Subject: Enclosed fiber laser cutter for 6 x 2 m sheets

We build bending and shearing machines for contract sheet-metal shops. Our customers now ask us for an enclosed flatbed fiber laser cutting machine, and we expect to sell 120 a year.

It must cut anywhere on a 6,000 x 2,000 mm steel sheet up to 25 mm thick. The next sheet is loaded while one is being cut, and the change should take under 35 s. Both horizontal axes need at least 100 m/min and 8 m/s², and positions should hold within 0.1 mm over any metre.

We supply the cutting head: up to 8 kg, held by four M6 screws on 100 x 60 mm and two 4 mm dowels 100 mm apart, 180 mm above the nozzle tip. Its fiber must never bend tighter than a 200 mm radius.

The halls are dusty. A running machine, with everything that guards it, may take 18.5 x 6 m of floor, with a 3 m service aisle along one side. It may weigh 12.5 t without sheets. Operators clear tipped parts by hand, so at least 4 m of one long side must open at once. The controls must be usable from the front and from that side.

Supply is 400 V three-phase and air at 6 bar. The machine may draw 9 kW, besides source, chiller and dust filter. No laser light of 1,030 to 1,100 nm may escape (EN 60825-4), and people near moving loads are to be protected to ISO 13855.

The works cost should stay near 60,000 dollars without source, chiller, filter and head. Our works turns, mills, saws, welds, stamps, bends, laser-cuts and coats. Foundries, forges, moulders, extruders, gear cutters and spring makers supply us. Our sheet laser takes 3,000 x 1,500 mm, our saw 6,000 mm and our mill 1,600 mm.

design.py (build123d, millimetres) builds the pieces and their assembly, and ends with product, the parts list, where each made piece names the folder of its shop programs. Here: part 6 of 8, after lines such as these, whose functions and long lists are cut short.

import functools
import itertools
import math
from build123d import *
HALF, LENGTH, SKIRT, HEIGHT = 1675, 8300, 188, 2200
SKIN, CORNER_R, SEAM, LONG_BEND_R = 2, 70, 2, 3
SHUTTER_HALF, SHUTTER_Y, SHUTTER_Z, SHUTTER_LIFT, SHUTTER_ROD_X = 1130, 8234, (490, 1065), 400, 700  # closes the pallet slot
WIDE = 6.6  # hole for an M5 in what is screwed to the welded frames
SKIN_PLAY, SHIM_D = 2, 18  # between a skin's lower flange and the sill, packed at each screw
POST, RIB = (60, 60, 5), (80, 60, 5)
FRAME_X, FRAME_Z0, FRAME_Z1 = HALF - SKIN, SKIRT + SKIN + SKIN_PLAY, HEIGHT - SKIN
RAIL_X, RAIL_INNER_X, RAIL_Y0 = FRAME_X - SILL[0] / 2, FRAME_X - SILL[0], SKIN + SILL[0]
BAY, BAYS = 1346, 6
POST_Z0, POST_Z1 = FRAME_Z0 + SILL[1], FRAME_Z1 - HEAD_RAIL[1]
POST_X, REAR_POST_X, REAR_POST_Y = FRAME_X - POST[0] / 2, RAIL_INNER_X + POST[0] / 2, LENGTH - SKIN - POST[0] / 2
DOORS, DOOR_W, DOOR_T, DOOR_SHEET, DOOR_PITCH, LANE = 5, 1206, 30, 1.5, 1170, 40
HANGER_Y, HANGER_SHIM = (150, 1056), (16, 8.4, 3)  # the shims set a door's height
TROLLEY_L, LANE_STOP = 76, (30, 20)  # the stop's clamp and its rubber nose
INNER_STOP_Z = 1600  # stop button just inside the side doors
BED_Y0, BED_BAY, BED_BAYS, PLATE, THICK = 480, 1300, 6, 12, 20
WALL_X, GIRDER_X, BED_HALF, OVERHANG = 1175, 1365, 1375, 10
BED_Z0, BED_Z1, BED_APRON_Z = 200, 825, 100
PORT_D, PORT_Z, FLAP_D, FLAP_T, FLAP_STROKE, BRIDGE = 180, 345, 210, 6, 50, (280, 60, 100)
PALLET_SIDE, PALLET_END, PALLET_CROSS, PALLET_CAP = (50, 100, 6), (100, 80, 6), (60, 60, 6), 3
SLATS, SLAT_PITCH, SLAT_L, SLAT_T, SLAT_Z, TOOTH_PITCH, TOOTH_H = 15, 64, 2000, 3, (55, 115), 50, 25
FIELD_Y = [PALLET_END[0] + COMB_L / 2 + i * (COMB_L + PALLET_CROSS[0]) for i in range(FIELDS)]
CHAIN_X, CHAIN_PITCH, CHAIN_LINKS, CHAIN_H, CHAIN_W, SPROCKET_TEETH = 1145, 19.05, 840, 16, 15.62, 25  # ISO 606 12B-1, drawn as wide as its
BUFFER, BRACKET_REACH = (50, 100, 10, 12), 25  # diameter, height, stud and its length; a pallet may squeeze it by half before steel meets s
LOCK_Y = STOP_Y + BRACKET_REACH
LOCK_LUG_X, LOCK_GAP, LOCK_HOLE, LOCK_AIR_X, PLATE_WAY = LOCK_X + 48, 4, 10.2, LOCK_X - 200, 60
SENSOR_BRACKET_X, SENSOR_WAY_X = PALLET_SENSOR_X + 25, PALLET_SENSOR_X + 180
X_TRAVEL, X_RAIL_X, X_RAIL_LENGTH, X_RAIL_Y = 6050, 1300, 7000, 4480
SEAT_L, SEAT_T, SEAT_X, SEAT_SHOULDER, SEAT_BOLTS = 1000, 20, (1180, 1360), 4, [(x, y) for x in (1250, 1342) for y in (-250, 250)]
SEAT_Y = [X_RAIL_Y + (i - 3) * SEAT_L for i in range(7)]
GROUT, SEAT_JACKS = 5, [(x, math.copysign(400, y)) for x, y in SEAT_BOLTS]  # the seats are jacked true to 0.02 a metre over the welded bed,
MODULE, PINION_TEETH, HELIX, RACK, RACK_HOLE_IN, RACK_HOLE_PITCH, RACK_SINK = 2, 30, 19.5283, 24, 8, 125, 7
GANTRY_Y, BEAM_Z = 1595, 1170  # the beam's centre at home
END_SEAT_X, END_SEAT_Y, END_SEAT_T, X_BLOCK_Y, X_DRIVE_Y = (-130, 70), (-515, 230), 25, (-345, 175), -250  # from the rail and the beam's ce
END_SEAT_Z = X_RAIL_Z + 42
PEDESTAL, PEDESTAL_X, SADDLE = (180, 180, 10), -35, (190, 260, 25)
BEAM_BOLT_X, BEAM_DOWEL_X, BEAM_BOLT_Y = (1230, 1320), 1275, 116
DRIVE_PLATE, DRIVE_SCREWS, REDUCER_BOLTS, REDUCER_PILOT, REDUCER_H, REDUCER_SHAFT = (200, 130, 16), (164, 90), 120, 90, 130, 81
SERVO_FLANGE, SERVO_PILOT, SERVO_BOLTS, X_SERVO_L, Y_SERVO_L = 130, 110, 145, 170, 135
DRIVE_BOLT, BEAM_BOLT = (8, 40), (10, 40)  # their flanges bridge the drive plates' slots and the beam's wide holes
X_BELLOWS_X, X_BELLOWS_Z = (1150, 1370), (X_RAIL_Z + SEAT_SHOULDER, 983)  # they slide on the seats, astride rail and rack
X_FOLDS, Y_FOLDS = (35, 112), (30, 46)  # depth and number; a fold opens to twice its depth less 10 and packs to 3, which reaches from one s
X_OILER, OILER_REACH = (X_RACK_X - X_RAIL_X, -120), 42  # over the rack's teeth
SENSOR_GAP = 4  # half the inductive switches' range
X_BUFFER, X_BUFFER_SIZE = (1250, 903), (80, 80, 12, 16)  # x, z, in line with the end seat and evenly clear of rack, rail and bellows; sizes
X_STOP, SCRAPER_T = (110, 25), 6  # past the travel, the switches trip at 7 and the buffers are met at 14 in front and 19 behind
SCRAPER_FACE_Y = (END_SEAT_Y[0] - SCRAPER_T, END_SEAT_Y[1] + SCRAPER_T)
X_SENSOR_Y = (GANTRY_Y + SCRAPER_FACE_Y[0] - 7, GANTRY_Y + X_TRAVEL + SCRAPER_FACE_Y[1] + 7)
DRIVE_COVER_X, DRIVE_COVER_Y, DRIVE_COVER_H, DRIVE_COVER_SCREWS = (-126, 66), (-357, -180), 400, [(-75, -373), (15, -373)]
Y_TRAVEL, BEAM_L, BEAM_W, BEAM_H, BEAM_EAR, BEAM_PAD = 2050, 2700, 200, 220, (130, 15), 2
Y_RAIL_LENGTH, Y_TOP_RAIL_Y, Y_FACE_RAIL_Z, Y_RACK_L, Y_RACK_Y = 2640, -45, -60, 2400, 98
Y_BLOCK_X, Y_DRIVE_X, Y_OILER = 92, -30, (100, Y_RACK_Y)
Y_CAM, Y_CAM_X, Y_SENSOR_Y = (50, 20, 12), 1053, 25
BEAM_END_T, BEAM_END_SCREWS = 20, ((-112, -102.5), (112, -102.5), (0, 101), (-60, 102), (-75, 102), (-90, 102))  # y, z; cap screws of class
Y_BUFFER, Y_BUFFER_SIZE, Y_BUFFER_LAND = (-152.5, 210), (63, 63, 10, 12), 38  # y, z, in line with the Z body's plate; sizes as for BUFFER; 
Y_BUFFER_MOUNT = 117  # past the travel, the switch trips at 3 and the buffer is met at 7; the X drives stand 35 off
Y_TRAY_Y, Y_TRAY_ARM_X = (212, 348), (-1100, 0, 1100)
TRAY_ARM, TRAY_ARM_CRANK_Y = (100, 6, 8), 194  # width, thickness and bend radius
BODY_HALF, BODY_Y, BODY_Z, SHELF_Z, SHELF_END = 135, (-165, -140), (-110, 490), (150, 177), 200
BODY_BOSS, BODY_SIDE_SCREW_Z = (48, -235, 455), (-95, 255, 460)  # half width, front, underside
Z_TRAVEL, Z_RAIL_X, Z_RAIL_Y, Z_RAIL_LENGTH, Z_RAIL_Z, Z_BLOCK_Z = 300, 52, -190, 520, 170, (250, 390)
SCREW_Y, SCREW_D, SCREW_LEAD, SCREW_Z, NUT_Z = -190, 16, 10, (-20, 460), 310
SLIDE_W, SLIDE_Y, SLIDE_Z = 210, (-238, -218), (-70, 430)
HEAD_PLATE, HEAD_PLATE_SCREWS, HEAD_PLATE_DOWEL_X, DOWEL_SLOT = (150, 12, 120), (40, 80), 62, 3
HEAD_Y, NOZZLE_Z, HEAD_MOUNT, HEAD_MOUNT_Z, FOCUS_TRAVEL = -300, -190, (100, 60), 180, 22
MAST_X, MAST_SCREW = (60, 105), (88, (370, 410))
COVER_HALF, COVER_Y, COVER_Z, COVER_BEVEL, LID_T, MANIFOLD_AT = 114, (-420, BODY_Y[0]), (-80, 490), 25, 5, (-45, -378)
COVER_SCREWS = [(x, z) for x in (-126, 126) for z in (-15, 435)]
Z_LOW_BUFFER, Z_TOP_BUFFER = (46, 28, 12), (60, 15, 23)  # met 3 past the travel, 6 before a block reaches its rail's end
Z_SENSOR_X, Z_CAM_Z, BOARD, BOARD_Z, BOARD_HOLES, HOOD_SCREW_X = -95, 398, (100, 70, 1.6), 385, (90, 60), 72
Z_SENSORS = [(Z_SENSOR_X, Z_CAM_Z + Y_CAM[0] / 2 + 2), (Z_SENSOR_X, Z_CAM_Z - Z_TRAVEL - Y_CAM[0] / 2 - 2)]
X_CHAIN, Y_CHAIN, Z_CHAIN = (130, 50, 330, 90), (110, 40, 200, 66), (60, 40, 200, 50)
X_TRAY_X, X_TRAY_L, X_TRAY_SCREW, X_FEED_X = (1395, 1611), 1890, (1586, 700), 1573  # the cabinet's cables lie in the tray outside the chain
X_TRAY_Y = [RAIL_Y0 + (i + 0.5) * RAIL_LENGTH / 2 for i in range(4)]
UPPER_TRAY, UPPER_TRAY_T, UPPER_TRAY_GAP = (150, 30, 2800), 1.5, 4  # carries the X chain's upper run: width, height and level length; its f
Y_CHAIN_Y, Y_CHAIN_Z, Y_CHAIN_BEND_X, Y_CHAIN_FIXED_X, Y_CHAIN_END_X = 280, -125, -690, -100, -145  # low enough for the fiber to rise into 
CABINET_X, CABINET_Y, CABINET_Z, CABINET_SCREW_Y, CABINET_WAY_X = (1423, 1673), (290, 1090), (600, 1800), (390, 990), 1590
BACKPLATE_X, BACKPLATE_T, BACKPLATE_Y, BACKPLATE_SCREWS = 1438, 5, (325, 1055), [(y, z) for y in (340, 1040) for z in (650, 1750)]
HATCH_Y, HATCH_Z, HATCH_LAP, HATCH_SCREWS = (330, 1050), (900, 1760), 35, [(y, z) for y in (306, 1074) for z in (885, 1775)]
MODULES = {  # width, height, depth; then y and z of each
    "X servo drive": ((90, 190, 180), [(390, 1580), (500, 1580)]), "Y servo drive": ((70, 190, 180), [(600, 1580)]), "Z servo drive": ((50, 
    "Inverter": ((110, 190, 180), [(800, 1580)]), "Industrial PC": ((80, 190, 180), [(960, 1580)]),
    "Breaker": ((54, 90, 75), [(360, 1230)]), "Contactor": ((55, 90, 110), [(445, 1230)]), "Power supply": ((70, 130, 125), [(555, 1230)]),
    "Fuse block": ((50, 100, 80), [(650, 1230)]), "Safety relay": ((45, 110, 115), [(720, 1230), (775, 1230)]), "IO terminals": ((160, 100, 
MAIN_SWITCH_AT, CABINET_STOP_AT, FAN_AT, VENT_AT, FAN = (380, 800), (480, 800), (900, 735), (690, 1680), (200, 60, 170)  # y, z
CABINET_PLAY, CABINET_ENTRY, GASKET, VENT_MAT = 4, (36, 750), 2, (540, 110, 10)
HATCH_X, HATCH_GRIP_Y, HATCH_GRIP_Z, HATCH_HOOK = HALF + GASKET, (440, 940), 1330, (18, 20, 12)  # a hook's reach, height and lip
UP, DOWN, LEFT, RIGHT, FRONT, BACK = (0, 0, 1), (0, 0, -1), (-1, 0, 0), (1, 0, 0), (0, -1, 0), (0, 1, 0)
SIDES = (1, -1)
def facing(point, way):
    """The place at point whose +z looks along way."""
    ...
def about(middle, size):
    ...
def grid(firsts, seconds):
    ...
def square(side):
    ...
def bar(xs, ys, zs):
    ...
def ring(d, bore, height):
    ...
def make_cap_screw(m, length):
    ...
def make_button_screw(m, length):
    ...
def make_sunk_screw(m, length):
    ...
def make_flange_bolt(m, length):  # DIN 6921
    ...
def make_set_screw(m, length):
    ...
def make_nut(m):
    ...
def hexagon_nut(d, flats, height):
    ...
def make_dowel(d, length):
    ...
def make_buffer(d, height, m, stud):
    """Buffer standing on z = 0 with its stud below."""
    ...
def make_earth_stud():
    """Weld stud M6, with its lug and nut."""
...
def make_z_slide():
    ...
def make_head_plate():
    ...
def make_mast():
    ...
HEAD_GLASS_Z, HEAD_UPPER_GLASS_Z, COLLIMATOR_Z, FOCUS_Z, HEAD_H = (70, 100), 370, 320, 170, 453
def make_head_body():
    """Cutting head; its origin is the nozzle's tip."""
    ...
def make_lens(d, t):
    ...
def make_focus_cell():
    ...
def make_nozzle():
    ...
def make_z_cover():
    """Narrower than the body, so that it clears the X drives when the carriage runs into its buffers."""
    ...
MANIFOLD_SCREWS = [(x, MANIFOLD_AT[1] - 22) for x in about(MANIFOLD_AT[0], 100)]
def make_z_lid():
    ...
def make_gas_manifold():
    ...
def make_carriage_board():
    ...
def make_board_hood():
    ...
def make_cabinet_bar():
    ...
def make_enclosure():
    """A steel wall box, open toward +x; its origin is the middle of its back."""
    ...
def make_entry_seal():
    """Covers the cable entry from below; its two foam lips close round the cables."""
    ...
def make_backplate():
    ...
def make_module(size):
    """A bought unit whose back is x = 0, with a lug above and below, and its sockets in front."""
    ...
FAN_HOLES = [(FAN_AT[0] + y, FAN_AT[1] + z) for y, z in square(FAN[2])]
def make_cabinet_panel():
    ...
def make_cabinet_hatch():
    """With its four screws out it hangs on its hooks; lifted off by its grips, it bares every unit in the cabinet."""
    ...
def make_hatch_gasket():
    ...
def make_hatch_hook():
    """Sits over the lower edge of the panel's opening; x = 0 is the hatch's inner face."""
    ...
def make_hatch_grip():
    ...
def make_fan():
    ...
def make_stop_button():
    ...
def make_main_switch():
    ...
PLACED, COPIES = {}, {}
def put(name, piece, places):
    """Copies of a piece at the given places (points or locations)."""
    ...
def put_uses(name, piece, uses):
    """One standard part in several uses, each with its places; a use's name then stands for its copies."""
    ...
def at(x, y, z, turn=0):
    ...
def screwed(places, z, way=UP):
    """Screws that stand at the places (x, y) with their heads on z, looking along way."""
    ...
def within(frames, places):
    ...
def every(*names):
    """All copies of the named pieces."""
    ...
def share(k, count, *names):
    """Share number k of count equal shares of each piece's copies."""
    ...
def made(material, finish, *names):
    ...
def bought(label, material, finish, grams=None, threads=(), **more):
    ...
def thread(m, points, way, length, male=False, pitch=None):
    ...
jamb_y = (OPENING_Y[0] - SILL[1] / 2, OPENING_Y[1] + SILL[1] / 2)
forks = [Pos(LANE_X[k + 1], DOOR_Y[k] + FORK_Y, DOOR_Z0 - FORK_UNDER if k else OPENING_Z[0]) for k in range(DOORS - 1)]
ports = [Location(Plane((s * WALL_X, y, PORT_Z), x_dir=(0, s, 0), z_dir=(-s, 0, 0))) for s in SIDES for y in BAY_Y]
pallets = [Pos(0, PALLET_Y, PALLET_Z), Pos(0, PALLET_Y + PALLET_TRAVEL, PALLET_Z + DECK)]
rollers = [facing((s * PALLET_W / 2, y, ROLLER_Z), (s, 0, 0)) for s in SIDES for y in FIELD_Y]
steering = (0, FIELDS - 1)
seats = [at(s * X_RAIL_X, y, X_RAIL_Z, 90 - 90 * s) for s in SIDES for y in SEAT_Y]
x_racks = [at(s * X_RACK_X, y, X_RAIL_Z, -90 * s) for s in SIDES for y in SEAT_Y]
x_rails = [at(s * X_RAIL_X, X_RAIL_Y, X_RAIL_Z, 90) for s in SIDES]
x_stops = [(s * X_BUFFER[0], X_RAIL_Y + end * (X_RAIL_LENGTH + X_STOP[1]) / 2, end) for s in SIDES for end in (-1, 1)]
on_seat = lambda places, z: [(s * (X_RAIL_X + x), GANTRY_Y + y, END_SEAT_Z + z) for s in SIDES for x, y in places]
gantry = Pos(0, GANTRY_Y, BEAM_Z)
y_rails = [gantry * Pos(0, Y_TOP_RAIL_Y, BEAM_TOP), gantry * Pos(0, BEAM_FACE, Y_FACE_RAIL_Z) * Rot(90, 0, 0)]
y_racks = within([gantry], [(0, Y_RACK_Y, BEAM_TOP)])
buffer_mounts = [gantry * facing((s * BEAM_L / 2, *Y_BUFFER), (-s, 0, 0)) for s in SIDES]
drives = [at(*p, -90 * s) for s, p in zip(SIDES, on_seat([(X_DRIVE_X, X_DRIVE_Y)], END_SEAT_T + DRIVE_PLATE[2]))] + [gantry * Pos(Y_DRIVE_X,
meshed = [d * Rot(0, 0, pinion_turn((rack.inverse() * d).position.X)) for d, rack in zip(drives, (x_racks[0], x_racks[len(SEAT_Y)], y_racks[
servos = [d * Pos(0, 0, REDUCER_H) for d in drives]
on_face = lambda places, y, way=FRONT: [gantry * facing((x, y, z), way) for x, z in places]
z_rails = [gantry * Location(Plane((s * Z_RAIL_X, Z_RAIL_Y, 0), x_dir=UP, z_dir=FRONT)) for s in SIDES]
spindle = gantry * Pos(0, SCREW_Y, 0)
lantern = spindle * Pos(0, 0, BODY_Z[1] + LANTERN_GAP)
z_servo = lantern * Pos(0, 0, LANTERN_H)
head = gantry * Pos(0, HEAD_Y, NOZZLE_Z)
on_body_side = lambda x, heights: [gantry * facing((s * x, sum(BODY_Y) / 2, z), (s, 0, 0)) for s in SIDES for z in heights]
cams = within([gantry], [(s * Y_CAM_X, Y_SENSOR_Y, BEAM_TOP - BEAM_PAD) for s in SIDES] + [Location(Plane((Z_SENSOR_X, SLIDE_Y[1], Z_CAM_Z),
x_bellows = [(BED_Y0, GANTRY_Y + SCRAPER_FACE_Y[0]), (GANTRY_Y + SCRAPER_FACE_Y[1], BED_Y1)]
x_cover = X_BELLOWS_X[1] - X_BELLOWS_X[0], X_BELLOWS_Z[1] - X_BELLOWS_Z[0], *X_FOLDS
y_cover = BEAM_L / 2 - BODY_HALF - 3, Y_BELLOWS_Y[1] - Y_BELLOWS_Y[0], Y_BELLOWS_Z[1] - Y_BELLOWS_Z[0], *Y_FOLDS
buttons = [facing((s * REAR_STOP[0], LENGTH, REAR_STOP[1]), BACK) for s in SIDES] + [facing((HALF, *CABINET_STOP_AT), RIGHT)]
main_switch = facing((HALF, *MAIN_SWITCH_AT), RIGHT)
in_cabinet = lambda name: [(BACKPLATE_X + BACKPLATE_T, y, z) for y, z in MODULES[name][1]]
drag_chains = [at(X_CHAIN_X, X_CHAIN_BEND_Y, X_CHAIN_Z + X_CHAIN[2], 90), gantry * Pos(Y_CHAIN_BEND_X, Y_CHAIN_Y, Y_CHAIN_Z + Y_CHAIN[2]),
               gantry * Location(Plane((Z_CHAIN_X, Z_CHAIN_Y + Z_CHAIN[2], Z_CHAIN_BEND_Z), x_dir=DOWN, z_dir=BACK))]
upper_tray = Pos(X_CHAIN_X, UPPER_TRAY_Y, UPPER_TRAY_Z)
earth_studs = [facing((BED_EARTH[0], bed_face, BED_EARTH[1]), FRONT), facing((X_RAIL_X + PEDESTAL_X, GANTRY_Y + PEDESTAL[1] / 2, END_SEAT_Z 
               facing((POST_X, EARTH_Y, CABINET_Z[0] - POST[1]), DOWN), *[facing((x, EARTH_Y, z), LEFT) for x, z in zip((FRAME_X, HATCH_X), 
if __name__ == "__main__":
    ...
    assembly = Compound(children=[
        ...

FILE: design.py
        *put("Roller bush", make_roller_bush(), within(within(pallets, rollers), [(0, 0, -PALLET_SIDE[0])])),  # Roller bush
        *put("Pallet roller", make_pallet_roller(), within(pallets, [p for i, p in enumerate(rollers) if i not in steering])),  # Pallet roller
        *put("Guide roller", make_guide_roller(), within(pallets, [rollers[i] for i in steering])),  # Guide roller
        *put("Roller nut", make_nut(16), within(within(pallets, rollers), [facing((0, 0, -PALLET_SIDE[0]), DOWN)])),  # Roller nut
        *put("Workpiece", make_workpiece(), [pallets[0] * Pos(0, sum(FIELD_Y[:3]) / 3 + 20, SLAT_Z[1])]),  # Workpiece
        *put("Rail seat odd", make_rail_seat_odd(), [p for i, p in enumerate(seats) if i % len(SEAT_Y) % 2 == 0]),  # Rail seat odd
        *put("Rail seat even", make_rail_seat_even(), [p for i, p in enumerate(seats) if i % len(SEAT_Y) % 2]),  # Rail seat even
        *put("Seat screw", make_cap_screw(10, 30), within(seats, [(x - X_RAIL_X, y, -11) for x, y in SEAT_BOLTS])),  # Seat screw
        *put("Jack screw", make_set_screw(10, 20), within(seats, [(x - X_RAIL_X, y, -GROUT) for x, y in SEAT_JACKS])),  # Jack screw
        *put("Seat grout", make_seat_grout(), [at(s * X_RAIL_X, X_RAIL_Y, BED_Z1, 90 - 90 * s) for s in SIDES]),  # Seat grout
        *put("X rail", make_guide_rail(30, X_RAIL_LENGTH), x_rails),  # X rail
        *put("X rail screw", make_cap_screw(8, 30), within(x_rails, [(x, 0, guide_seat(30)) for x in guide_holes(30, X_RAIL_LENGTH)])),  # X rail screw
        *put("X block", make_guide_block(30), within(x_rails, [(GANTRY_Y + y - X_RAIL_Y, 0, 0) for y in X_BLOCK_Y])),  # X block
        *put("X rack", make_rack(SEAT_L), x_racks),  # X rack
        *put("X stop", make_x_stop(), [(x, y, X_BUFFER[1]) for x, y, end in x_stops]),  # X stop
        *put("X buffer", make_buffer(*X_BUFFER_SIZE), [facing((x, y - end * X_STOP[1] / 2, X_BUFFER[1]), (0, -end, 0)) for x, y, end in x_stops]),  # X buffer
        *put("Sensor tab", make_sensor_tab(), [(-BED_HALF - 6, y, 0) for y in X_SENSOR_Y]),  # Sensor tab
        *put("X sensor", make_sensor(), [facing((-X_RAIL_X - END_SEAT_X[1] - SENSOR_GAP, y, END_SEAT_Z + END_SEAT_T / 2), RIGHT) for y in X_SENSOR_Y]),  # X sensor
        *put("Right end seat", make_right_end_seat(), on_seat([(0, 0)], 0)[:1]),  # Right end seat
        *put("Left end seat", make_left_end_seat(), on_seat([(0, 0)], 0)[1:]),  # Left end seat
        *put("Pedestal", make_pedestal(), [at(*p, 90 - 90 * s) for s, p in zip(SIDES, on_seat([(PEDESTAL_X, 0)], END_SEAT_T))]),  # Pedestal
        *put("Saddle", make_saddle(), [at(*p, 90 - 90 * s) for s, p in zip(SIDES, on_seat([(PEDESTAL_X, 0)], END_SEAT_T + PEDESTAL_H + SADDLE[2]))]),  # Saddle
        *put("X block screw", make_cap_screw(10, 25), on_seat(X_BLOCK_HOLES, END_SEAT_T - 11)),  # X block screw
        *put("Scraper", make_scraper(), [at(s * X_RAIL_X, GANTRY_Y + y, END_SEAT_Z, 90 - 90 * s) for s in SIDES for y in (END_SEAT_Y[0] - SCRAPER_T / 2, END_SEAT_Y[1] + SCRAPER_T / 2)]),  # Scraper
        *put("Drive plate", make_drive_plate(), drives),  # Drive plate
        *put("Drive plate screw", make_flange_bolt(*DRIVE_BOLT), within(drives, screwed(DRIVE_HOLES, 0))),  # Drive plate screw
        *put("Reducer case", make_reducer_case(), drives),  # Reducer case
        *put("Reducer output", make_reducer_output(), meshed),  # Reducer output
        *put("Reducer input", make_reducer_input(), drives),  # Reducer input
        *put("Reducer screw", make_cap_screw(8, 20), within(drives, screwed(REDUCER_HOLES, 9 - DRIVE_PLATE[2], DOWN))),  # Reducer screw
        *put("Pinion", make_pinion(), within(meshed, [(0, 0, -REDUCER_SHAFT)])),  # Pinion
        *put("Pinion key", make_key(10, 8, 20), within(meshed, [(11, 0, 2 - REDUCER_SHAFT)])),  # Pinion key
        *put("X servo case", make_servo_case(SERVO_FLANGE, X_SERVO_L), servos[:2]),  # X servo case
        *put("X servo rotor", make_servo_rotor(SERVO_FLANGE, X_SERVO_L), servos[:2]),  # X servo rotor
        *put("Y servo case", make_servo_case(SERVO_FLANGE, Y_SERVO_L), servos[2:]),  # Y servo case
        *put("Y servo rotor", make_servo_rotor(SERVO_FLANGE, Y_SERVO_L), servos[2:]),  # Y servo rotor
        *put("Servo screw", make_cap_screw(8, 25), within(servos, screwed(SERVO_HOLES, servo_sizes(SERVO_FLANGE)[3]))),  # Servo screw
        *put("Rack oiler", make_rack_oiler(), on_seat([X_OILER], END_SEAT_T) + [gantry * Pos(*Y_OILER, SHELF_Z[1])]),  # Rack oiler
        *put("Drive cover", make_drive_cover(), on_seat([(sum(DRIVE_COVER_X) / 2, 0)], END_SEAT_T)),  # Drive cover
        *put("Drive cheek", make_drive_cheek(), [(x - SKIN / 2, y, z) for x, y, z in on_seat([(DRIVE_COVER_X[0] + SKIN / 2, 0), (DRIVE_COVER_X[1] - SKIN / 2, 0)], END_SEAT_T)]),  # Drive cheek

        *put("X chain arm", make_x_chain_arm(), [(X_RAIL_X + PEDESTAL_X + PEDESTAL[0] / 2, GANTRY_Y, X_CHAIN_TOP)]),  # X chain arm
        *put("Chain arm screw", make_button_screw(8, 16), [facing((X_RAIL_X + PEDESTAL_X + PEDESTAL[0] / 2 + 4, GANTRY_Y + y, z), RIGHT) for y, z in CHAIN_ARM_SCREWS]),  # Chain arm screw
        *put("X tray", make_x_tray(), [(sum(X_TRAY_X) / 2, y, POST_Z0) for y in X_TRAY_Y]),  # X tray
        *put("Upper tray bracket", make_upper_tray_bracket(), within([upper_tray], [(0, y, 0) for x, y in UPPER_SCREWS])),  # Upper tray bracket
        *put("Upper tray", make_upper_tray(), [upper_tray]),  # Upper tray
        *put_uses("X tray screw", make_button_screw(5, 8), {
            "Lower tray screw": screwed(TRAY_SCREWS, POST_Z0 + SKIN),
            "Upper tray screw": within([upper_tray], screwed(UPPER_SCREWS, UPPER_TRAY[1] + UPPER_TRAY_T))}),  # X tray screw
        *put("X drag chain", make_drag_chain(*X_CHAIN_RUNS), drag_chains[:1]),  # X drag chain
        *put("X chain foot screw", make_button_screw(5, 12), screwed(X_FOOT_SCREWS, POST_Z0 + SKIN + CHAIN_WALL)),  # X chain foot screw
        *put("X front bellows", make_bellows(x_bellows[0][1] - x_bellows[0][0], *x_cover), [(s * sum(X_BELLOWS_X) / 2, x_bellows[0][0], X_BELLOWS_Z[0]) for s in SIDES]),  # X front bellows
        *put("X rear bellows", make_bellows(x_bellows[1][1] - x_bellows[1][0], *x_cover), [(s * sum(X_BELLOWS_X) / 2, x_bellows[1][0], X_BELLOWS_Z[0]) for s in SIDES]),  # X rear bellows
        *put("Beam", make_beam(), [gantry]),  # Beam
        *put("Beam bolt", make_flange_bolt(*BEAM_BOLT), within([gantry], screwed(BEAM_BOLTS, EAR_Z))),  # Beam bolt
        *put("Beam dowel", make_dowel(8, 32), within([gantry], screwed(BEAM_DOWELS, EAR_Z, DOWN))),  # Beam dowel
        *put("Y rail", make_guide_rail(25, Y_RAIL_LENGTH), y_rails),  # Y rail
        *put("Y rail screw", make_cap_screw(6, 25), within(y_rails, [(x, 0, guide_seat(25)) for x in guide_holes(25, Y_RAIL_LENGTH)])),  # Y rail screw
        *put("Y block", make_guide_block(25), within(y_rails, [(s * Y_BLOCK_X, 0, 0) for s in SIDES])),  # Y block
        *put("Y rack", make_rack(Y_RACK_L), y_racks),  # Y rack
        *put_uses("Rack screw", make_cap_screw(6, 30), {
            "X rack screw": within(x_racks, [(x, RACK_BACK + RACK_HOLE_IN, RACK - RACK_SINK) for x in rack_holes(SEAT_L)]),
            "Y rack screw": within([gantry], screwed(Y_RACK_HOLES, BEAM_TOP + RACK - RACK_SINK))}),  # Rack screw
        *put("Limit cam", make_limit_cam(), cams),  # Limit cam
        *put("Cam screw", make_sunk_screw(6, 25), within(cams, [(x, 0, Y_CAM[2]) for x in CAM_HOLES])),  # Cam screw
        *put("Beam end", make_beam_end(), within([gantry], [(BEAM_L / 2, 0, 0), (-BEAM_L / 2 - BEAM_END_T, 0, 0)])),  # Beam end
        *put("Beam end screw", make_cap_screw(6, 35), [gantry * facing((s * (BEAM_L / 2 + BEAM_END_T), y, z), (s, 0, 0)) for s in SIDES for y, z in BEAM_END_SCREWS]),  # Beam end screw
        *put("Buffer mount", make_buffer_mount(), buffer_mounts),  # Buffer mount
        *put("Y buffer", make_buffer(*Y_BUFFER_SIZE), within(buffer_mounts, [(0, 0, Y_BUFFER_MOUNT)])),  # Y buffer
        *put("Y tray", make_y_tray(), [gantry * at(0, Y_CHAIN_Y, Y_CHAIN_Z - Y_CHAIN[1] / 2 - SKIN, 90)]),  # Y tray
        *put("Tray arm", make_tray_arm(), within([gantry], [(x, BEAM_BOLT_Y, EAR_Z) for x in Y_TRAY_ARM_X])),  # Tray arm
        *put("Tray arm screw", make_button_screw(6, 20), within([gantry], screwed(Y_ARM_HOLES, EAR_Z + TRAY_ARM[1]))),  # Tray arm screw
        *put("Y drag chain", make_drag_chain(*Y_CHAIN_RUNS), drag_chains[1:2]),  # Y drag chain
        *put("Y bellows", make_bellows(*y_cover, 150), [gantry * at(x, sum(Y_BELLOWS_Y) / 2, Y_BELLOWS_Z[0], 90) for x in (BEAM_L / 2, -BODY_HALF - 3)]),  # Y bellows
        *put("Z body", make_z_body(), [gantry]),  # Z body
        *put("Y block screw", make_cap_screw(6, 25), within([gantry], screwed(TOP_BLOCK_HOLES, BLOCK_SEAT_Z)) + on_face(FACE_BLOCK_HOLES, BODY_Y[0] + 7)),  # Y block screw
        *put("Y sensor", make_sensor(), [gantry * facing((0, Y_SENSOR_Y, BEAM_TOP - BEAM_PAD + Y_CAM[2] + SENSOR_GAP), DOWN)]),  # Y sensor
        *put("Z sensor", make_sensor(), on_face(Z_SENSORS, SLIDE_Y[1] + Y_CAM[2] + SENSOR_GAP)),  # Z sensor
        *put("Sensor nut", hexagon_nut(18, 24, 4), [facing((SENSOR_BRACKET_X + 6, LOCK_Y, z), RIGHT) for z in DECKS_Z] + [facing((-BED_HALF - 6, y, END_SEAT_Z + END_SEAT_T / 2), LEFT) for y in X_SENSOR_Y]
             + [gantry * facing((0, Y_SENSOR_Y, SHELF_Z[0]), DOWN)] + on_face(Z_SENSORS, BODY_Y[0])),  # Sensor nut
        *put("Left carriage side", make_left_carriage_side(), [gantry * Pos(-BODY_HALF - 3, 0, 0)]),  # Left carriage side
        *put("Right carriage side", make_right_carriage_side(), [gantry * Pos(BODY_HALF, 0, 0)]),  # Right carriage side
        *put("Z rail", make_guide_rail(15, Z_RAIL_LENGTH), within(z_rails, [(Z_RAIL_Z, 0, 0)])),  # Z rail
        *put("Z rail screw", make_cap_screw(4, 20), on_face(Z_RAIL_HOLES, Z_RAIL_Y - guide_seat(15))),  # Z rail screw
        *put("Z block", make_guide_block(15), within(z_rails, [(z, 0, 0) for z in Z_BLOCK_Z])),  # Z block
        *put("Ball screw", make_ball_screw(), [spindle * Pos(0, 0, BEARING_Z)]),  # Ball screw
        *put("Ball nut", make_ball_nut(), [spindle * Pos(0, 0, NUT_Z)]),  # Ball nut
        *put("Nut housing", make_nut_housing(), [spindle * Pos(0, 0, NUT_Z)]),  # Nut housing
        *put("Ball nut screw", make_cap_screw(5, 20), within([spindle], screwed(NUT_HOLES, NUT_Z - 10, DOWN))),  # Ball nut screw
        *put("Thrust bearing outer", ring(28, 20.5, 8), within([spindle], [(0, 0, BEARING_Z + 8 * k) for k in (0, 1)])),  # Thrust bearing outer
        *put("Thrust bearing inner", ring(20.4, 12, 8), within([spindle], [(0, 0, BEARING_Z + 8 * k) for k in (0, 1)])),  # Thrust bearing inner
        *put("Lock nut", hexagon_nut(12, 17, 10), [spindle * Pos(0, 0, BEARING_Z + 16)]),  # Lock nut
        *put("Foot bearing outer", ring(26, 15.2, 8), [spindle * Pos(0, 0, SCREW_Z[0] - 8)]),  # Foot bearing outer
        *put("Foot bearing inner", ring(15.1, 10, 8), [spindle * Pos(0, 0, SCREW_Z[0] - 8)]),  # Foot bearing inner
        *put("Screw foot", make_screw_foot(), [spindle * Pos(0, 0, SCREW_Z[0])]),  # Screw foot
        *put("Screw foot screw", make_cap_screw(6, 55), on_face(grid(about(0, 2 * SCREW_FOOT_BOLT_X), [SCREW_FOOT_Z]), BODY_Y[0] - SCREW_FOOT[1])),  # Screw foot screw
        *put("Z low buffer", ring(*Z_LOW_BUFFER), [spindle * Pos(0, 0, SCREW_Z[0])]),  # Z low buffer
        *put("Lantern", make_lantern(), [lantern]),  # Lantern
        *put("Lantern screw", make_cap_screw(5, 50), within([z_servo], screwed(LANTERN_HOLES, -22))),  # Lantern screw
        *put("Coupling", make_coupling(), [lantern * Pos(0, 0, COUPLING_Z)]),  # Coupling
        *put("Z servo case", make_servo_case(60, 150), [z_servo]),  # Z servo case
        *put("Z servo rotor", make_servo_rotor(60, 150), [z_servo]),  # Z servo rotor
        *put("Z servo screw", make_cap_screw(5, 16), within([z_servo], screwed(Z_SERVO_HOLES, servo_sizes(60)[3]))),  # Z servo screw
        *put("Z slide", make_z_slide(), [gantry]),  # Z slide
        *put("Z top buffer", bar(about(0, Z_TOP_BUFFER[0]), (-Z_TOP_BUFFER[1], 0), (0, Z_TOP_BUFFER[2])), [gantry * Pos(0, SLIDE_Y[1] - 1, SLIDE_Z[1])]),  # Z top buffer
        *put("Z block screw", make_cap_screw(4, 16), on_face(Z_BLOCK_HOLES, SLIDE_Y[0] + 8)),  # Z block screw
        *put("Nut housing screw", make_cap_screw(6, 25), on_face(NUT_HOUSING_HOLES, SLIDE_Y[0] + 7)),  # Nut housing screw
        *put("Head plate", make_head_plate(), [gantry * Pos(0, SLIDE_Y[0], HEAD_Z)]),  # Head plate
        *put("Head plate screw", make_cap_screw(6, 25), on_face([(x, HEAD_Z + z) for x, z in HEAD_PLATE_HOLES], SLIDE_Y[0] - HEAD_PLATE[1] + 6.5)),  # Head plate screw
        *put("Head plate dowel", make_dowel(5, 24), on_face([(s * HEAD_PLATE_DOWEL_X, HEAD_Z + 45) for s in SIDES], SLIDE_Y[0] + 12)),  # Head plate dowel
        *put("Head dowel", make_dowel(4, 16), on_face(grid(about(0, HEAD_MOUNT[0]), [HEAD_Z]), SLIDE_Y[0] - 2)),  # Head dowel
        *put("Head body", make_head_body(), [head]),  # Head body
        *put("Focus cell", make_focus_cell(), [head * Pos(0, 0, FOCUS_Z)]),  # Focus cell
        *put("Head lens", make_lens(30, 8), within([head], [(0, 0, FOCUS_Z + 11), (0, 0, COLLIMATOR_Z)])),  # Head lens
        *put("Cover glass", make_lens(27.9, 4.1), within([head], [(0, 0, z) for z in HEAD_GLASS_Z])),  # Cover glass
        *put("Upper cover glass", make_lens(24.9, 1.5), [head * Pos(0, 0, HEAD_UPPER_GLASS_Z)]),  # Upper cover glass
        *put("Ceramic ring", ring(32, 11, 12), [head * Pos(0, 0, 14)]),  # Ceramic ring
        *put("Nozzle", make_nozzle(), [head]),  # Nozzle
        *put("Head screw", make_cap_screw(6, 16), on_face([(x, HEAD_Z + z) for x, z in HEAD_HOLES], HEAD_Y + 43.8)),  # Head screw
        *put("Mast", make_mast(), [gantry * Pos(0, SLIDE_Y[0] - 5, 0)]),  # Mast
        *put("Mast screw", make_button_screw(6, 20), on_face(grid(MAST_SCREW[:1], MAST_SCREW[1]), SLIDE_Y[0] - 5)),  # Mast screw
        *put("Z drag chain", make_drag_chain(*Z_CHAIN_RUNS), drag_chains[2:]),  # Z drag chain
        *put_uses("Drag chain screw", make_button_screw(5, 8), {
            "Y chain foot screw": within([gantry], screwed(Y_FOOT_SCREWS, Y_CHAIN_Z - Y_CHAIN[1] / 2 - SKIN, DOWN)),
            "Y chain end screw": within([gantry], screwed(Y_END_SCREWS, Y_CHAIN_TOP + 3)),
            "Z chain foot screw": on_face(Z_FOOT_SCREWS, Z_CHAIN_BACK + 3, BACK)}),  # Drag chain screw
        *put_uses("Chain end screw", make_button_screw(5, 10), {
            "X chain end screw": screwed(X_END_SCREWS, X_CHAIN_TOP + 4),
            "Z chain end screw": on_face(Z_END_SCREWS, SLIDE_Y[0], BACK)}),  # Chain end screw
        *put("Chain bush", make_chain_bush(), [chain * facing(*seat) for chain, runs in zip(drag_chains, (X_CHAIN_RUNS, Y_CHAIN_RUNS, Z_CHAIN_RUNS)) for seat in chain_bush_seats(*runs)]),  # Chain bush
        *put("Z cover", make_z_cover(), [gantry]),  # Z cover
        *put("Z lid", make_z_lid(), [gantry * Pos(0, 0, COVER_Z[1])]),  # Z lid
        *put("Gas manifold", make_gas_manifold(), [gantry * Pos(*MANIFOLD_AT, COVER_Z[1] + LID_T)]),  # Gas manifold
        *put("Manifold screw", make_cap_screw(5, 35), within([gantry], screwed(MANIFOLD_SCREWS, COVER_Z[1] + LID_T + 30))),  # Manifold screw
        *put("Carriage board", make_carriage_board(), [gantry * Location(Plane((0, BODY_Y[1] + 6, BOARD_Z), x_dir=RIGHT, z_dir=BACK))]),  # Carriage board
        *put("Board spacer", ring(6, 3.2, 6), on_face(BOARD_SCREWS, BODY_Y[1], BACK)),  # Board spacer
        *put("Board screw", make_cap_screw(3, 16), on_face(BOARD_SCREWS, BODY_Y[1] + 6 + BOARD[2], BACK)),  # Board screw
        *put("Board hood", make_board_hood(), [gantry * Pos(0, BODY_Y[1], BOARD_Z)]),  # Board hood
        *put_uses("Cover screw", make_button_screw(5, 12), {
            "Scraper screw": [facing(p, way) for y, way in zip(SCRAPER_FACE_Y, (FRONT, BACK)) for p in on_seat(grid(SCRAPER_SCREW_X, [y]), END_SEAT_T / 2)],
            "Drive cover screw": on_seat(DRIVE_COVER_SCREWS, END_SEAT_T + SKIN),
            "Side screw": on_body_side(BODY_HALF + 3, BODY_SIDE_SCREW_Z) + on_face(SIDE_TAB_HOLES, SHELF_END + 3, BACK),
            "Z cover screw": on_face(COVER_SCREWS, COVER_Y[1] - SKIN),
            "Hood screw": on_face(grid(about(0, 2 * HOOD_SCREW_X), [BOARD_Z]), BODY_Y[1] + 1.5, BACK)}),  # Cover screw
        *put("Cabinet bar", make_cabinet_bar(), [(POST_X, RAIL_Y0 + POST[0], z) for z in (CABINET_Z[0] - POST[1] / 2, CABINET_Z[1] + CABINET_PLAY + POST[1] / 2)]),  # Cabinet bar
        *put("Enclosure", make_enclosure(), [(CABINET_X[0], sum(CABINET_Y) / 2, sum(CABINET_Z) / 2)]),  # Enclosure
        *put("Enclosure screw", make_cap_screw(5, 12), screwed(grid([POST_X], CABINET_SCREW_Y), CABINET_Z[0] + SKIN) + screwed(grid([POST_X], CABINET_SCREW_Y), CABINET_Z[1] - SKIN, DOWN)),  # Enclosure screw
        *put("Cabinet shim", ring(SHIM_D, WIDE, CABINET_PLAY), screwed(grid([POST_X], CABINET_SCREW_Y), CABINET_Z[1])),  # Cabinet shim
        *put("Entry seal", make_entry_seal(), [(CABINET_WAY_X, sum(CABINET_Y) / 2, CABINET_Z[0])]),  # Entry seal
        *put("Backplate", make_backplate(), [(BACKPLATE_X, 0, 0)]),  # Backplate
        *put("Backplate screw", make_button_screw(8, 16), [facing((BACKPLATE_X + BACKPLATE_T, y, z), RIGHT) for y, z in BACKPLATE_SCREWS]),  # Backplate screw
        *put("X servo drive", make_module(MODULES["X servo drive"][0]), in_cabinet("X servo drive")),  # X servo drive
        *put("Y servo drive", make_module(MODULES["Y servo drive"][0]), in_cabinet("Y servo drive")),  # Y servo drive
        *put("Z servo drive", make_module(MODULES["Z servo drive"][0]), in_cabinet("Z servo drive")),  # Z servo drive
        *put("Inverter", make_module(MODULES["Inverter"][0]), in_cabinet("Inverter")),  # Inverter
        *put("Industrial PC", make_module(MODULES["Industrial PC"][0]), in_cabinet("Industrial PC")),  # Industrial PC
        *put("Breaker", make_module(MODULES["Breaker"][0]), in_cabinet("Breaker")),  # Breaker
        *put("Contactor", make_module(MODULES["Contactor"][0]), in_cabinet("Contactor")),  # Contactor
        *put("Power supply", make_module(MODULES["Power supply"][0]), in_cabinet("Power supply")),  # Power supply
        *put("Fuse block", make_module(MODULES["Fuse block"][0]), in_cabinet("Fuse block")),  # Fuse block
        *put("Safety relay", make_module(MODULES["Safety relay"][0]), in_cabinet("Safety relay")),  # Safety relay
        *put("IO terminals", make_module(MODULES["IO terminals"][0]), in_cabinet("IO terminals")),  # IO terminals
        *put("Terminal row", make_module(MODULES["Terminal row"][0]), in_cabinet("Terminal row")),  # Terminal row
        *put("Module screw", make_button_screw(5, 10), [facing((BACKPLATE_X + BACKPLATE_T + 3, y, z + dz), RIGHT) for size, places in MODULES.values() for y, z in places for dz in module_holes(size)]),  # Module screw
        *put("Cabinet panel", make_cabinet_panel(), [at(HALF, RAIL_Y0 + BAY - SEAM / 2, 0, 180)]),  # Cabinet panel
        *put("Cabinet hatch", make_cabinet_hatch(), [(HATCH_X, 0, 0)]),  # Cabinet hatch
        *put("Hatch gasket", make_hatch_gasket(), [(HALF, 0, 0)]),  # Hatch gasket
        *put("Hatch hook", make_hatch_hook(), [(HATCH_X, y - 2.5, HATCH_Z[0]) for y in HATCH_GRIP_Y]),  # Hatch hook
        *put("Hatch grip", make_hatch_grip(), [(HATCH_X + SKIN, y, HATCH_GRIP_Z) for y in HATCH_GRIP_Y]),  # Hatch grip
        *put("Vent mat", bar((-VENT_MAT[2], 0), about(0, VENT_MAT[0]), about(0, VENT_MAT[1])), [(HATCH_X, *VENT_AT)]),  # Vent mat
        *put("Hatch screw", make_button_screw(5, 16), [facing((HATCH_X + SKIN, y, z), RIGHT) for y, z in HATCH_SCREWS]),  # Hatch screw
        *put("Earth stud", make_earth_stud(), earth_studs),  # Earth stud
        *put("Fan", make_fan(), [facing((FRAME_X, *FAN_AT), LEFT)]),  # Fan
        *put("Fan screw", make_button_screw(4, 10), [facing((HALF, y, z), RIGHT) for y, z in FAN_HOLES]),  # Fan screw
        *put("Stop button", make_stop_button(), buttons + [facing((-RAIL_INNER_X, jamb_y[0], INNER_STOP_Z), RIGHT)]),  # Stop button
        *put("Main switch", make_main_switch(), [main_switch]),  # Main switch
        *put("Switch nut", hexagon_nut(22, 27, 3), within(buttons + [main_switch], [facing((0, 0, -SKIN), DOWN)])),  # Switch nut
    ])

    # ============================================================ Pieces
    STEEL, SHEET_STEEL, ALUMINIUM, EXTRUSION = "mild steel S235", "steel DC01", "aluminium 6061-T6", "aluminium 6063-T6"
    WHITE, BLACK, ARM_WHITE, ORIGIN = "#e9e9ee paint", "#17171a paint", "#e6dcda paint", [(0, 0, 0)]

    runner = lambda size: thread(RUNNER[size][8], [(x, y, RUNNER[size][0]) for x, y in runner_holes(size)], DOWN, RUNNER[size][9])
    guide = lambda size, length, grams=None: bought(f"profile rail and carriage {size}, {length} long", "bearing steel", "ground steel", grams, runner(size) if grams else ())
    buffer = lambda size: bought("polyurethane buffer {} x {}, stud M{}".format(*size), "polyurethane", "#c9a227 plastic", 300, thread(size[2], ORIGIN, DOWN, size[3], True))
    sensor = bought("inductive switch M18, 24 V PNP, 8 mm", "brass", "nickel", 60, thread(18, ORIGIN, DOWN, 56, True, 1))
    rack = lambda length: bought(f"helical rack, module 2, {RACK} x {RACK} x {length}, hardened and ground", "steel C45", "blackened steel")
    reducer = lambda grams, threads=(): bought("planetary reducer with clamp hub, frame 100, 5:1, 210 N m", "steel", "grey steel", grams, threads)
    servo = lambda label, grams: bought(f"AC servo motor 400 V, {label}, absolute encoder", "steel and aluminium", "black paint", grams)
    x_servo, y_servo, z_servo_motor = "2 kW, 6.4 N m", "1 kW, 3.2 N m", "400 W, 1.3 N m, with brake"
    cylinder = lambda kind, stroke, grams, threads=(): bought(f"{kind} air cylinder ISO 6432, bore 25, stroke {stroke}, 6 bar", "stainless steel 304 and aluminium", "aluminium", grams, threads)
    nose, rod_end = thread(22, ORIGIN, DOWN, 22, True, 1.5), lambda stroke: thread(10, [(0, 0, -ROD_OUT - stroke)], UP, 22, True, 1.25)
    braked_gearmotor = lambda grams: bought("helical gear motor 400 V 2.2 kW with brake and encoder, 42 rpm, 480 N m", "cast iron", "#2c4a78 paint", grams)
    idler_unit = bought("idler sprocket 12B, 25 teeth, on a sealed bearing", "steel C45", "blackened steel")
    track_roller = lambda kind: bought(f"{kind} track roller 60, stud M16, sealed", "steel", "bright steel", threads=thread(16, [(0, 0, -68)], UP, 25, True))
    screw_unit = lambda threads=(): bought("ball screw and nut 16 x 10, thread 480 long, 10.8 kN", "bearing steel", "bright steel", threads=threads)
    head_part = lambda material, finish, grams=None: bought("auto-focus fiber laser cutting head, 6 kW, QBH, 24 V focus servo", material, finish, grams)
    angular = bought("angular contact ball bearing 7001, sealed", "bearing steel", "bright steel")
    drag_chain = lambda runs, grams: bought("drag chain {} x {}, R{}, with end brackets".format(*runs[0]), "PA6", "black plastic", grams)
    bellows = lambda depth, folds: bought(f"way cover bellows, {folds} stiffened folds {depth} deep, {folds * (2 * depth - 10) + 4} open, {3 * folds + 4} shut", "fabric", "#202022 plastic")
    grommet = lambda d, wall: bought(f"snap-in cable grommet for a hole of {d} in a wall of {wall}", "rubber", "black rubber")
    unit = lambda label, grams, finish="grey plastic": bought(label, "plastic and steel", finish, grams)
    laser_window = lambda size, finish: bought(f"laser safety window {size}, EN 60825-4, OD 6+ at 1030 to 1100 nm, cut to size", "acrylic", finish)
    flange_bolt = lambda m, length: bought(f"hex flange bolt M{m} x {length}, class 8.8, zinc plated, DIN 6921", "steel", "zinc steel", threads=thread(m, ORIGIN, DOWN, length, True))
    shim = lambda d, t: bought(f"peel shim {d} across, {t} thick", "steel", "zinc steel")
    pieces = {
        **{name: {"bought": piece.designation} for name, (piece, places) in PLACED.items() if hasattr(piece, "designation")},
        **made(STEEL, WHITE, "Left sill front", "Left sill rear", "Right sill", "Front sill", "Left head front", "Left head rear", "Right head", "Front head", "Header beam", "Rear head",
               "Roof rib", "Roof purlin", "Cabin post", "Rear post", "Front jamb", "Rear jamb", "Switch post", "Buffer post", "Lower transom", "Transom", "Nut plate", "Corner former", "Leg", "Half leg",
               "Frame cleat", "Cabinet bar", "Hatch hook", "Door rib", "Door blade", "Door stile", "Door hook", "Door driver", "Door runner", "Fork lug",
               "Fixed rim", "Sliding rim", "Leaf cheek", "Leaf lug"),
        **made(SHEET_STEEL, WHITE, "Left corner", "Right corner", "Front panel", "Slit panel", "Rear side panel", "Header skin short", "Header skin long", "Sill skin front", "Sill skin middle",
               "Sill skin rear", "Right panel", "Cabinet panel", "Roof panel", "Roof panel notched", "Rear entry panel", "Rear corner panel", "Rear middle panel", "Tail door", "Side door", "Lead door",
               "Front soffit", "Rear soffit", "Door fork", "Seam cover", "Cabinet hatch", "Shutter", "Drive cover", "Drive cheek", "Z cover"),
        **made(SHEET_STEEL, BLACK, "Fixed backing", "Sliding backing", "X tray", "Y tray", "Board hood"),
        **made(STEEL, BLACK, "Leaf stiffener", "Leaf lip", "Leaf rib", "Leaf guide", "Leaf bar", "Bed sole", "Inner wall", "Girder rib", "Outer wall", "Bed top front", "Bed top middle", "Bed top rear", "Cross tube",
               "Partition", "Bed front", "Bed rear", "Exhaust collar", "Foot block", "Flap bridge", "Flap", "Shield", "Drawer", "Front deck", "Track bracket", "Short track", "Long track",
               "Chain ledge", "Motor plate", "Stop plate", "Lock bracket", "Lock guide", "Idler lug", "Stand rail", "Stand post", "Stand web", "Lower tie", "Upper tie", "Stand stop", "Pallet side",
               "Pallet end", "Pallet cap", "Pallet cross", "Roller bush", "Comb", "Chain dog", "Lock lug", "X stop", "Sensor tab", "Right end seat", "Left end seat", "Pedestal", "Saddle", "Scraper", "X chain arm",
               "Beam end", "Tray arm", "Left carriage side", "Right carriage side", "Mast", "Arm post", "Buffer mount", "Leaf astragal", "Leaf hanger", "Chain jamb", "Gate jamb", "Gate track", "Foot bar",
               "Duct floor", "Chute", "Drawer wall", "Drawer guide", "Drawer stop", "Sensor bracket", "Pallet flag", "Dog blade", "Upper tray bracket"),
        **made(STEEL, WHITE, "Z lid"), "Shutter bracket": made(STEEL, WHITE, "Lock bracket")["Lock bracket"],
        **made(STEEL, "#6b3a2a paint", "Console clevis"),
        **made(STEEL, "steel", "Slat"),
        **made(STEEL, "blackened steel", "Rail seat odd", "Rail seat even", "Drive plate", "Limit cam", "Leaf base", "Idler spacer"),
        **made(STEEL, "zinc steel", "Backplate"),
        **made("stainless steel 304", "stainless steel", "Upper tray"),
        **made("acrylic", "#050506 plastic", "Fixed facing", "Sliding facing"),
        **made("acetal (POM)", "black plastic", "Leaf shoe", "Shutter guide", "Friction ring"),
        **made("rubber", "black rubber", "Door buffer"),
        **made(EXTRUSION, "aluminium", "Door track", "Door sill", "Beam"),
        **made(EXTRUSION, ARM_WHITE, "Arm boom", "Arm drop", "Arm sleeve"),
        **made(EXTRUSION, "#26262c paint", "Arm inset"),
        **made(ALUMINIUM, ARM_WHITE, "Arm root", "Arm elbow", "Arm knuckle"),
        **made(ALUMINIUM, "#101012 paint", "Handle", "Handle post"),
        **made(ALUMINIUM, "aluminium", "Leaf spacer", "Z slide", "Head plate", "Nut housing", "Screw foot", "Lantern"),
        **made("aluminium A356", "aluminium", "Z body"),
        **made("FR4", "green plastic", "Carriage board"),
        "Window pane": laser_window("640 x 315 x 4", "#3a3620 plastic"), "Slit pane": laser_window("1080 x 180 x 5", "#050506 plastic"),
        "Drive plate screw": flange_bolt(*DRIVE_BOLT), "Beam bolt": flange_bolt(*BEAM_BOLT),
        "Skin shim": shim(SHIM_D, SKIN_PLAY), "Cabinet shim": shim(SHIM_D, CABINET_PLAY), "Hanger shim": shim(*HANGER_SHIM[::2]),
        "Lane stop": bought("clamp-in track stop with rubber nose", "aluminium", "black plastic", threads=thread(8, [(0, -LANE_STOP[1] - LANE_STOP[0] / 2, 0)], UP, LANE_H - 4)),
        "Leaf roller": bought("track roller 26, eccentric stud M10, sealed", "bearing steel", "bright steel", threads=thread(10, ORIGIN, DOWN, 12, True)),
        "Arm bush": bought("wrapped plain bush 40 x 44 x 12, PTFE lined", "bronze", "bronze"),
        "Jamb seal": bought("self-adhesive silicone strip 6 x 5", "silicone", "black rubber"), "Roof tape": bought("self-adhesive aluminium tape 50 x 0.3", "aluminium", "aluminium"),
        "Door glide": bought("self-adhesive nylon glide strip 20 x 1.5, 60 long", "PA6", "white plastic"),
        "Seat grout": bought("epoxy machine grout, poured", "epoxy resin", "grey plastic"),
        "Rack oiler": bought("oil metering nozzle M8 with spout", "brass", "brass", threads=thread(8, ORIGIN, DOWN, 12, True)),
        "Z low buffer": bought("polyurethane buffer ring 46 x 28 x 12", "polyurethane", "#c9a227 plastic"), "Z top buffer": bought("polyurethane buffer pad 60 x 15 x 23", "polyurethane", "#c9a227 plastic"),
        "Entry seal": bought("self-adhesive foam cable entry strip 770 x 46, IP54", "foam", "black rubber"), "Hatch gasket": bought("self-adhesive EPDM foam tape 35 x 3, squeezed to 2", "foam", "black rubber"),
        "Hatch grip": bought("weld-on bow handle 120", "steel", WHITE), "Vent mat": bought("outlet dust mat 540 x 110 x 10 on hook-and-loop tape", "felt", "white plastic"),
        "Leg cap": bought("ribbed tube plug 180 x 100", "HDPE", "white plastic"), "Stand cap": bought("ribbed tube plug 100 x 100", "HDPE", "black plastic"),  # their ribs are not drawn
        "Cable bush": grommet(12, SKIN), "Tube bush": grommet(20, POST[2]), "Sheet bush": grommet(PLATE_WAY, SKIN), "Plate bush": grommet(PLATE_WAY, PLATE),
        "Earth stud": bought("earth weld stud M6 with lug and nut", "steel", "copper"),
        "Arm stop pin": bought("hardened dowel pin 8 x 30, 0.025 oversize", "bearing steel", "ground steel"),
        "Cabin foot": bought("levelling foot M16 x 120, base 60, 1500 kg", "steel", "zinc steel", threads=thread(16, [(0, 0, 135)], DOWN, 105, True)),
        "Bed foot": bought("levelling foot M24 x 170, base 80, 4000 kg", "steel", "blackened steel", threads=thread(24, [(0, 0, BED_Z0 - 8)], DOWN, 145, True)),
        "Key switch": bought("key switch M20, 24 V 2 A", "zinc", "chrome", 70, thread(20, ORIGIN, DOWN, 20, True, 1)),
        "Roof box": unit("junction box IP65 with gland", 450, "black plastic"),
        "Door pull": bought("rear-mounted flush pull 140 x 40", "ABS", "white plastic"),
        "Door catch": bought("self-adhesive magnetic strip 300 x 25 x 2, 45 N", "rubber", "black rubber", 55),
        "Leaf buffer": bought("rubber door stop 40 x 50, for a screw of 5", "rubber", "black rubber"),
        "Trolley": bought("door trolley with four ball-bearing wheels, 60 kg", "steel", "zinc steel", threads=thread(8, [(0, 0, HANGER_SHIM[2])], UP, 22 - HANGER_SHIM[2])),
        "Door switch": unit("coded magnetic safety switch M12, 24 V, two channels, 8 mm", 30, "red plastic") | {"threads": thread(12, ORIGIN, DOWN, 28, True, 1)},
        "Door magnet": unit("coded magnet 80 x 22 x 8", 30, "red plastic"),
        "Lamp strip": unit("self-adhesive indicator strip, four LEDs, 24 V 2 W", 90, "#1c1c20 plastic"),
        "Leaf rail": guide(15, LEAF_RAIL_LENGTH), "Leaf block": guide(15, LEAF_RAIL_LENGTH, 180),
        "X rail": guide(30, X_RAIL_LENGTH), "X block": guide(30, X_RAIL_LENGTH, 1090),
        "Y rail": guide(25, Y_RAIL_LENGTH), "Y block": guide(25, Y_RAIL_LENGTH, 510),
        "Z rail": guide(15, Z_RAIL_LENGTH), "Z block": guide(15, Z_RAIL_LENGTH, 180),
        "Cylinder barrel": cylinder("spring-extended", FLAP_STROKE, 189, nose), "Cylinder rod": cylinder("spring-extended", FLAP_STROKE, 106, rod_end(FLAP_STROKE)),
        "Lock barrel": cylinder("reed-sensed spring-extended locking pin", FLAP_STROKE, 189, nose), "Lock rod": cylinder("reed-sensed spring-extended locking pin", FLAP_STROKE, 106),
        "Shutter barrel": cylinder("reed-sensed load-returned", SHUTTER_LIFT, 360, nose), "Shutter rod": cylinder("reed-sensed load-returned", SHUTTER_LIFT, 320, rod_end(SHUTTER_LIFT)),
        "Nose nut": bought("cylinder mounting nut M22x1.5, hexagon 32, 11 thick", "steel", "zinc steel", threads=thread(22, ORIGIN, UP, NOSE_NUT[2], pitch=1.5)),
        "Sensor nut": bought("thin nut M18x1, hexagon 24, 4 thick, brass", "brass", "nickel", threads=thread(18, ORIGIN, UP, 4, pitch=1)),
        "Castor": bought("weld-on fixed castor 50, steel wheel, 100 kg", "steel", "blackened steel", 380),
        "Ball transfer": bought("ball transfer unit 25, stud M8", "steel", "zinc steel", threads=thread(8, ORIGIN, DOWN, 12, True)),
        "Oil pump": unit("central oil pump 24 V 20 W, 2 litres", 3500), "Valve terminal": unit("valve terminal, eight 3/2 valves, 24 V 1 W each, with pressure sensor", 1100),
        "Pallet buffer": buffer(BUFFER), "X buffer": buffer(X_BUFFER_SIZE), "Y buffer": buffer(Y_BUFFER_SIZE),
        "Pallet sensor": sensor, "X sensor": sensor, "Y sensor": sensor, "Z sensor": sensor | {"bought": sensor["bought"] + ", normally closed"},
        "Gearmotor case": braked_gearmotor(49000), "Gearmotor shaft": braked_gearmotor(800),
        "Sprocket key": bought("parallel key 12 x 8 x 63", "steel C45", "bright steel"),
        "Pinion key": bought("parallel key 10 x 8 x 20", "steel C45", "bright steel"),
        "Drive sprocket": bought("sprocket 12B, 25 teeth, bore 40 with keyway", "steel C45", "blackened steel", threads=thread(6, [(0, 40, -18)], FRONT, 20)),
        "Idler sprocket": idler_unit, "Idler hub": idler_unit,
        "Chain": bought(f"roller chain 12B-1, simplex, {CHAIN_LINKS} pitches", "steel", "grey steel", 19000),
        "Chain link": bought("connecting link 12B with one bent attachment K2", "steel", "grey steel"),
        "Barrier mirror": bought("floor column with three deflecting mirrors, 400 pitch", "steel and aluminium", "yellow paint", 7000),
        "Light barrier": unit("three-beam safety light barrier, sender or receiver, 24 V 5 W", 1400, "yellow paint") | {"threads": thread(6, BARRIER_HOLES, BACK, 12)},
        "Pallet roller": track_roller("plain"), "Guide roller": track_roller("double-flanged"),
        "Workpiece": bought("steel sheet 3000 x 1500 x 6", STEEL, "grey steel", prop=True),
        "X rack": rack(SEAT_L), "Y rack": rack(Y_RACK_L), "Pinion": bought("helical pinion, module 2, 30 teeth, bore 32 with keyway, hardened and ground", "steel C45", "blackened steel"),
        "Reducer case": reducer(4300, thread(8, [(x, y, 0) for x, y in REDUCER_HOLES], UP, 18) + thread(8, [(x, y, REDUCER_H) for x, y in SERVO_HOLES], DOWN, 18)),
        "Reducer output": reducer(1700), "Reducer input": reducer(600),
        "X servo case": servo(x_servo, 5600), "X servo rotor": servo(x_servo, 1900), "Y servo case": servo(y_servo, 4000), "Y servo rotor": servo(y_servo, 1300),
        "Z servo case": servo(z_servo_motor, 1450), "Z servo rotor": servo(z_servo_motor, 350),
        "Chain bush": bought("flanged threaded bush M5 for a drag chain's end", "brass", "brass", threads=thread(5, [(0, 0, 1)], DOWN, CHAIN_WALL + 0.5)),
        "X drag chain": drag_chain(X_CHAIN_RUNS, 10500), "Y drag chain": drag_chain(Y_CHAIN_RUNS, 3000), "Z drag chain": drag_chain(Z_CHAIN_RUNS, 1000),
        "X front bellows": bellows(*X_FOLDS), "X rear bellows": bellows(*X_FOLDS), "Y bellows": bellows(*Y_FOLDS),
        "Ball screw": screw_unit(thread(12, [(0, 0, 28)], DOWN, 14, True, 1)), "Ball nut": screw_unit(),
        "Thrust bearing outer": angular, "Thrust bearing inner": angular,
        "Foot bearing outer": {"bought": "BEARING 6000"}, "Foot bearing inner": {"bought": "BEARING 6000"},
        "Lock nut": bought("bearing lock nut M12 x 1", "steel", "blackened steel", threads=thread(12, ORIGIN, UP, 10, pitch=1)),
        "Coupling": bought("bellows coupling 32 x 40 with clamp hubs, bores 10 and 14", "aluminium", "aluminium"),
        "Head body": head_part("aluminium", "#2b2d33 paint", 4300), "Focus cell": head_part("aluminium", "aluminium"), "Head lens": head_part("glass", "clear"),
        "Cover glass": head_part("glass", "clear"), "Upper cover glass": head_part("glass", "clear"), "Ceramic ring": head_part("ceramic", "white plastic"), "Nozzle": head_part("copper", "copper"),
        "Gas manifold": bought("cutting gas manifold: two valves 24 V 8 W, proportional regulator 0.3 to 25 bar with pressure sensor", "aluminium", "aluminium", 1600),
        "Board spacer": bought("aluminium spacer 6 x 3.2 x 6", "aluminium", "aluminium"),
        "Enclosure": bought("steel wall enclosure 1200 x 800 x 250 with gasketed rim", "steel", "#d0d0cc paint", threads=thread(8, [(BACKPLATE_X - CABINET_X[0], y - sum(CABINET_Y) / 2, z - sum(CABINET_Z) / 2) for y, z in BACKPLATE_SCREWS], LEFT, 13)
                            + thread(5, [(CABINET_X[1] - CABINET_X[0], y - sum(CABINET_Y) / 2, z - sum(CABINET_Z) / 2) for y, z in HATCH_SCREWS], LEFT, 12)),
        "X servo drive": unit("servo drive 400 V 2 kW, 6 A, 18 A peak, braking resistor, STO", 2700, "black plastic"), "Y servo drive": unit("servo drive 400 V 1 kW, 3.5 A, 11 A peak, braking resistor, STO", 2000, "black plastic"),
        "Z servo drive": unit("servo drive 400 V 400 W, 1.5 A, 5 A peak, braking resistor, STO, brake output", 1500, "black plastic"), "Inverter": unit("inverter 400 V 2.2 kW, 5.6 A, STO, brake relay", 2400),
        "Industrial PC": unit("industrial PC with EtherCAT master and height control, 24 V 60 W", 2200, "aluminium"), "Breaker": unit("circuit breaker 400 V 25 A, three poles", 380, "white plastic"),
        "Contactor": unit("contactor 400 V 25 A, coil 24 V", 550), "Power supply": unit("rail power supply 400 V to 24 V 20 A", 1300, "aluminium"),
        "Fuse block": unit("electronic fuse block 24 V, four channels of 6 A", 200),
        "Safety relay": unit("safety relay 24 V, twelve inputs, instant and delayed outputs", 350, "yellow plastic"), "IO terminals": unit("EtherCAT terminals 24 V, 32 in, 32 out, two analogue", 600), "Terminal row": unit("terminal row 400 V 32 A with earth bar", 1200),
        "Fan": unit("fan 200 x 60 with filter mat, 24 V 30 W, 200 m3/h", 1100, "black plastic") | {"threads": thread(4, [(x, y, 0) for x, y in square(FAN[2])], UP, 12)},
        "Stop button": unit("emergency stop 22 mm, two break contacts, 24 V", 80, "red plastic") | {"threads": thread(22, ORIGIN, DOWN, 12, True, 1.5)},
        "Main switch": unit("main switch 22 mm, 400 V 32 A, three poles", 220, "red plastic") | {"threads": thread(22, ORIGIN, DOWN, 12, True, 1.5)},
        "Switch nut": bought("thin panel nut M22x1.5, hexagon 27, 3 thick, brass", "brass", "nickel", threads=thread(22, ORIGIN, UP, 3, pitch=1.5)),
    }

    # ============================================================ Bodies
    DRIVES, DECK_NAMES, FLAPS = ("right X", "left X", "Y"), ("lower", "upper"), len(ports)
    rotors, motors, door_skins = every("X servo rotor", "Y servo rotor"), every("X servo case", "Y servo case"), every("Tail door", "Side door", "Lead door")
    drive_unit = lambda k: share(k, 3, "Drive plate", "Drive plate screw", "Reducer case", "Reducer screw", "Servo screw") + [motors[k]]
    door_extras = {0: ["Door magnet-2"], DOORS - 1: ["Door magnet-1", "Door pull-1"]}
    stiles = lambda k: [f"Door stile-{k + 1}"] * (k < DOORS - 1) + [f"Door hook-{k}"] * (k > 0)
    driver = lambda k: [f"Door driver-{k - 1}"] * (k > 1)
    fork = lambda k: share(k, len(forks), "Door fork", "Door glide")
    door_foot = lambda k: [f"Door runner-{k}", *([f"Fork lug-{k}", *fork(k)] if k < DOORS - 1 else [])] if k else every("Door blade")
    y_cams, z_cam = every("Limit cam")[:2], every("Limit cam")[2:]
    y_cam_screws, z_cam_screws = every("Cam screw")[:4], every("Cam screw")[4:]
    head_unit = every("Head body", "Focus cell", "Head lens", "Cover glass", "Upper cover glass", "Ceramic ring", "Nozzle")
    focus = ["Focus cell-1", "Head lens-1"]
    bodies = {
        "frame": every("Bed sole"),
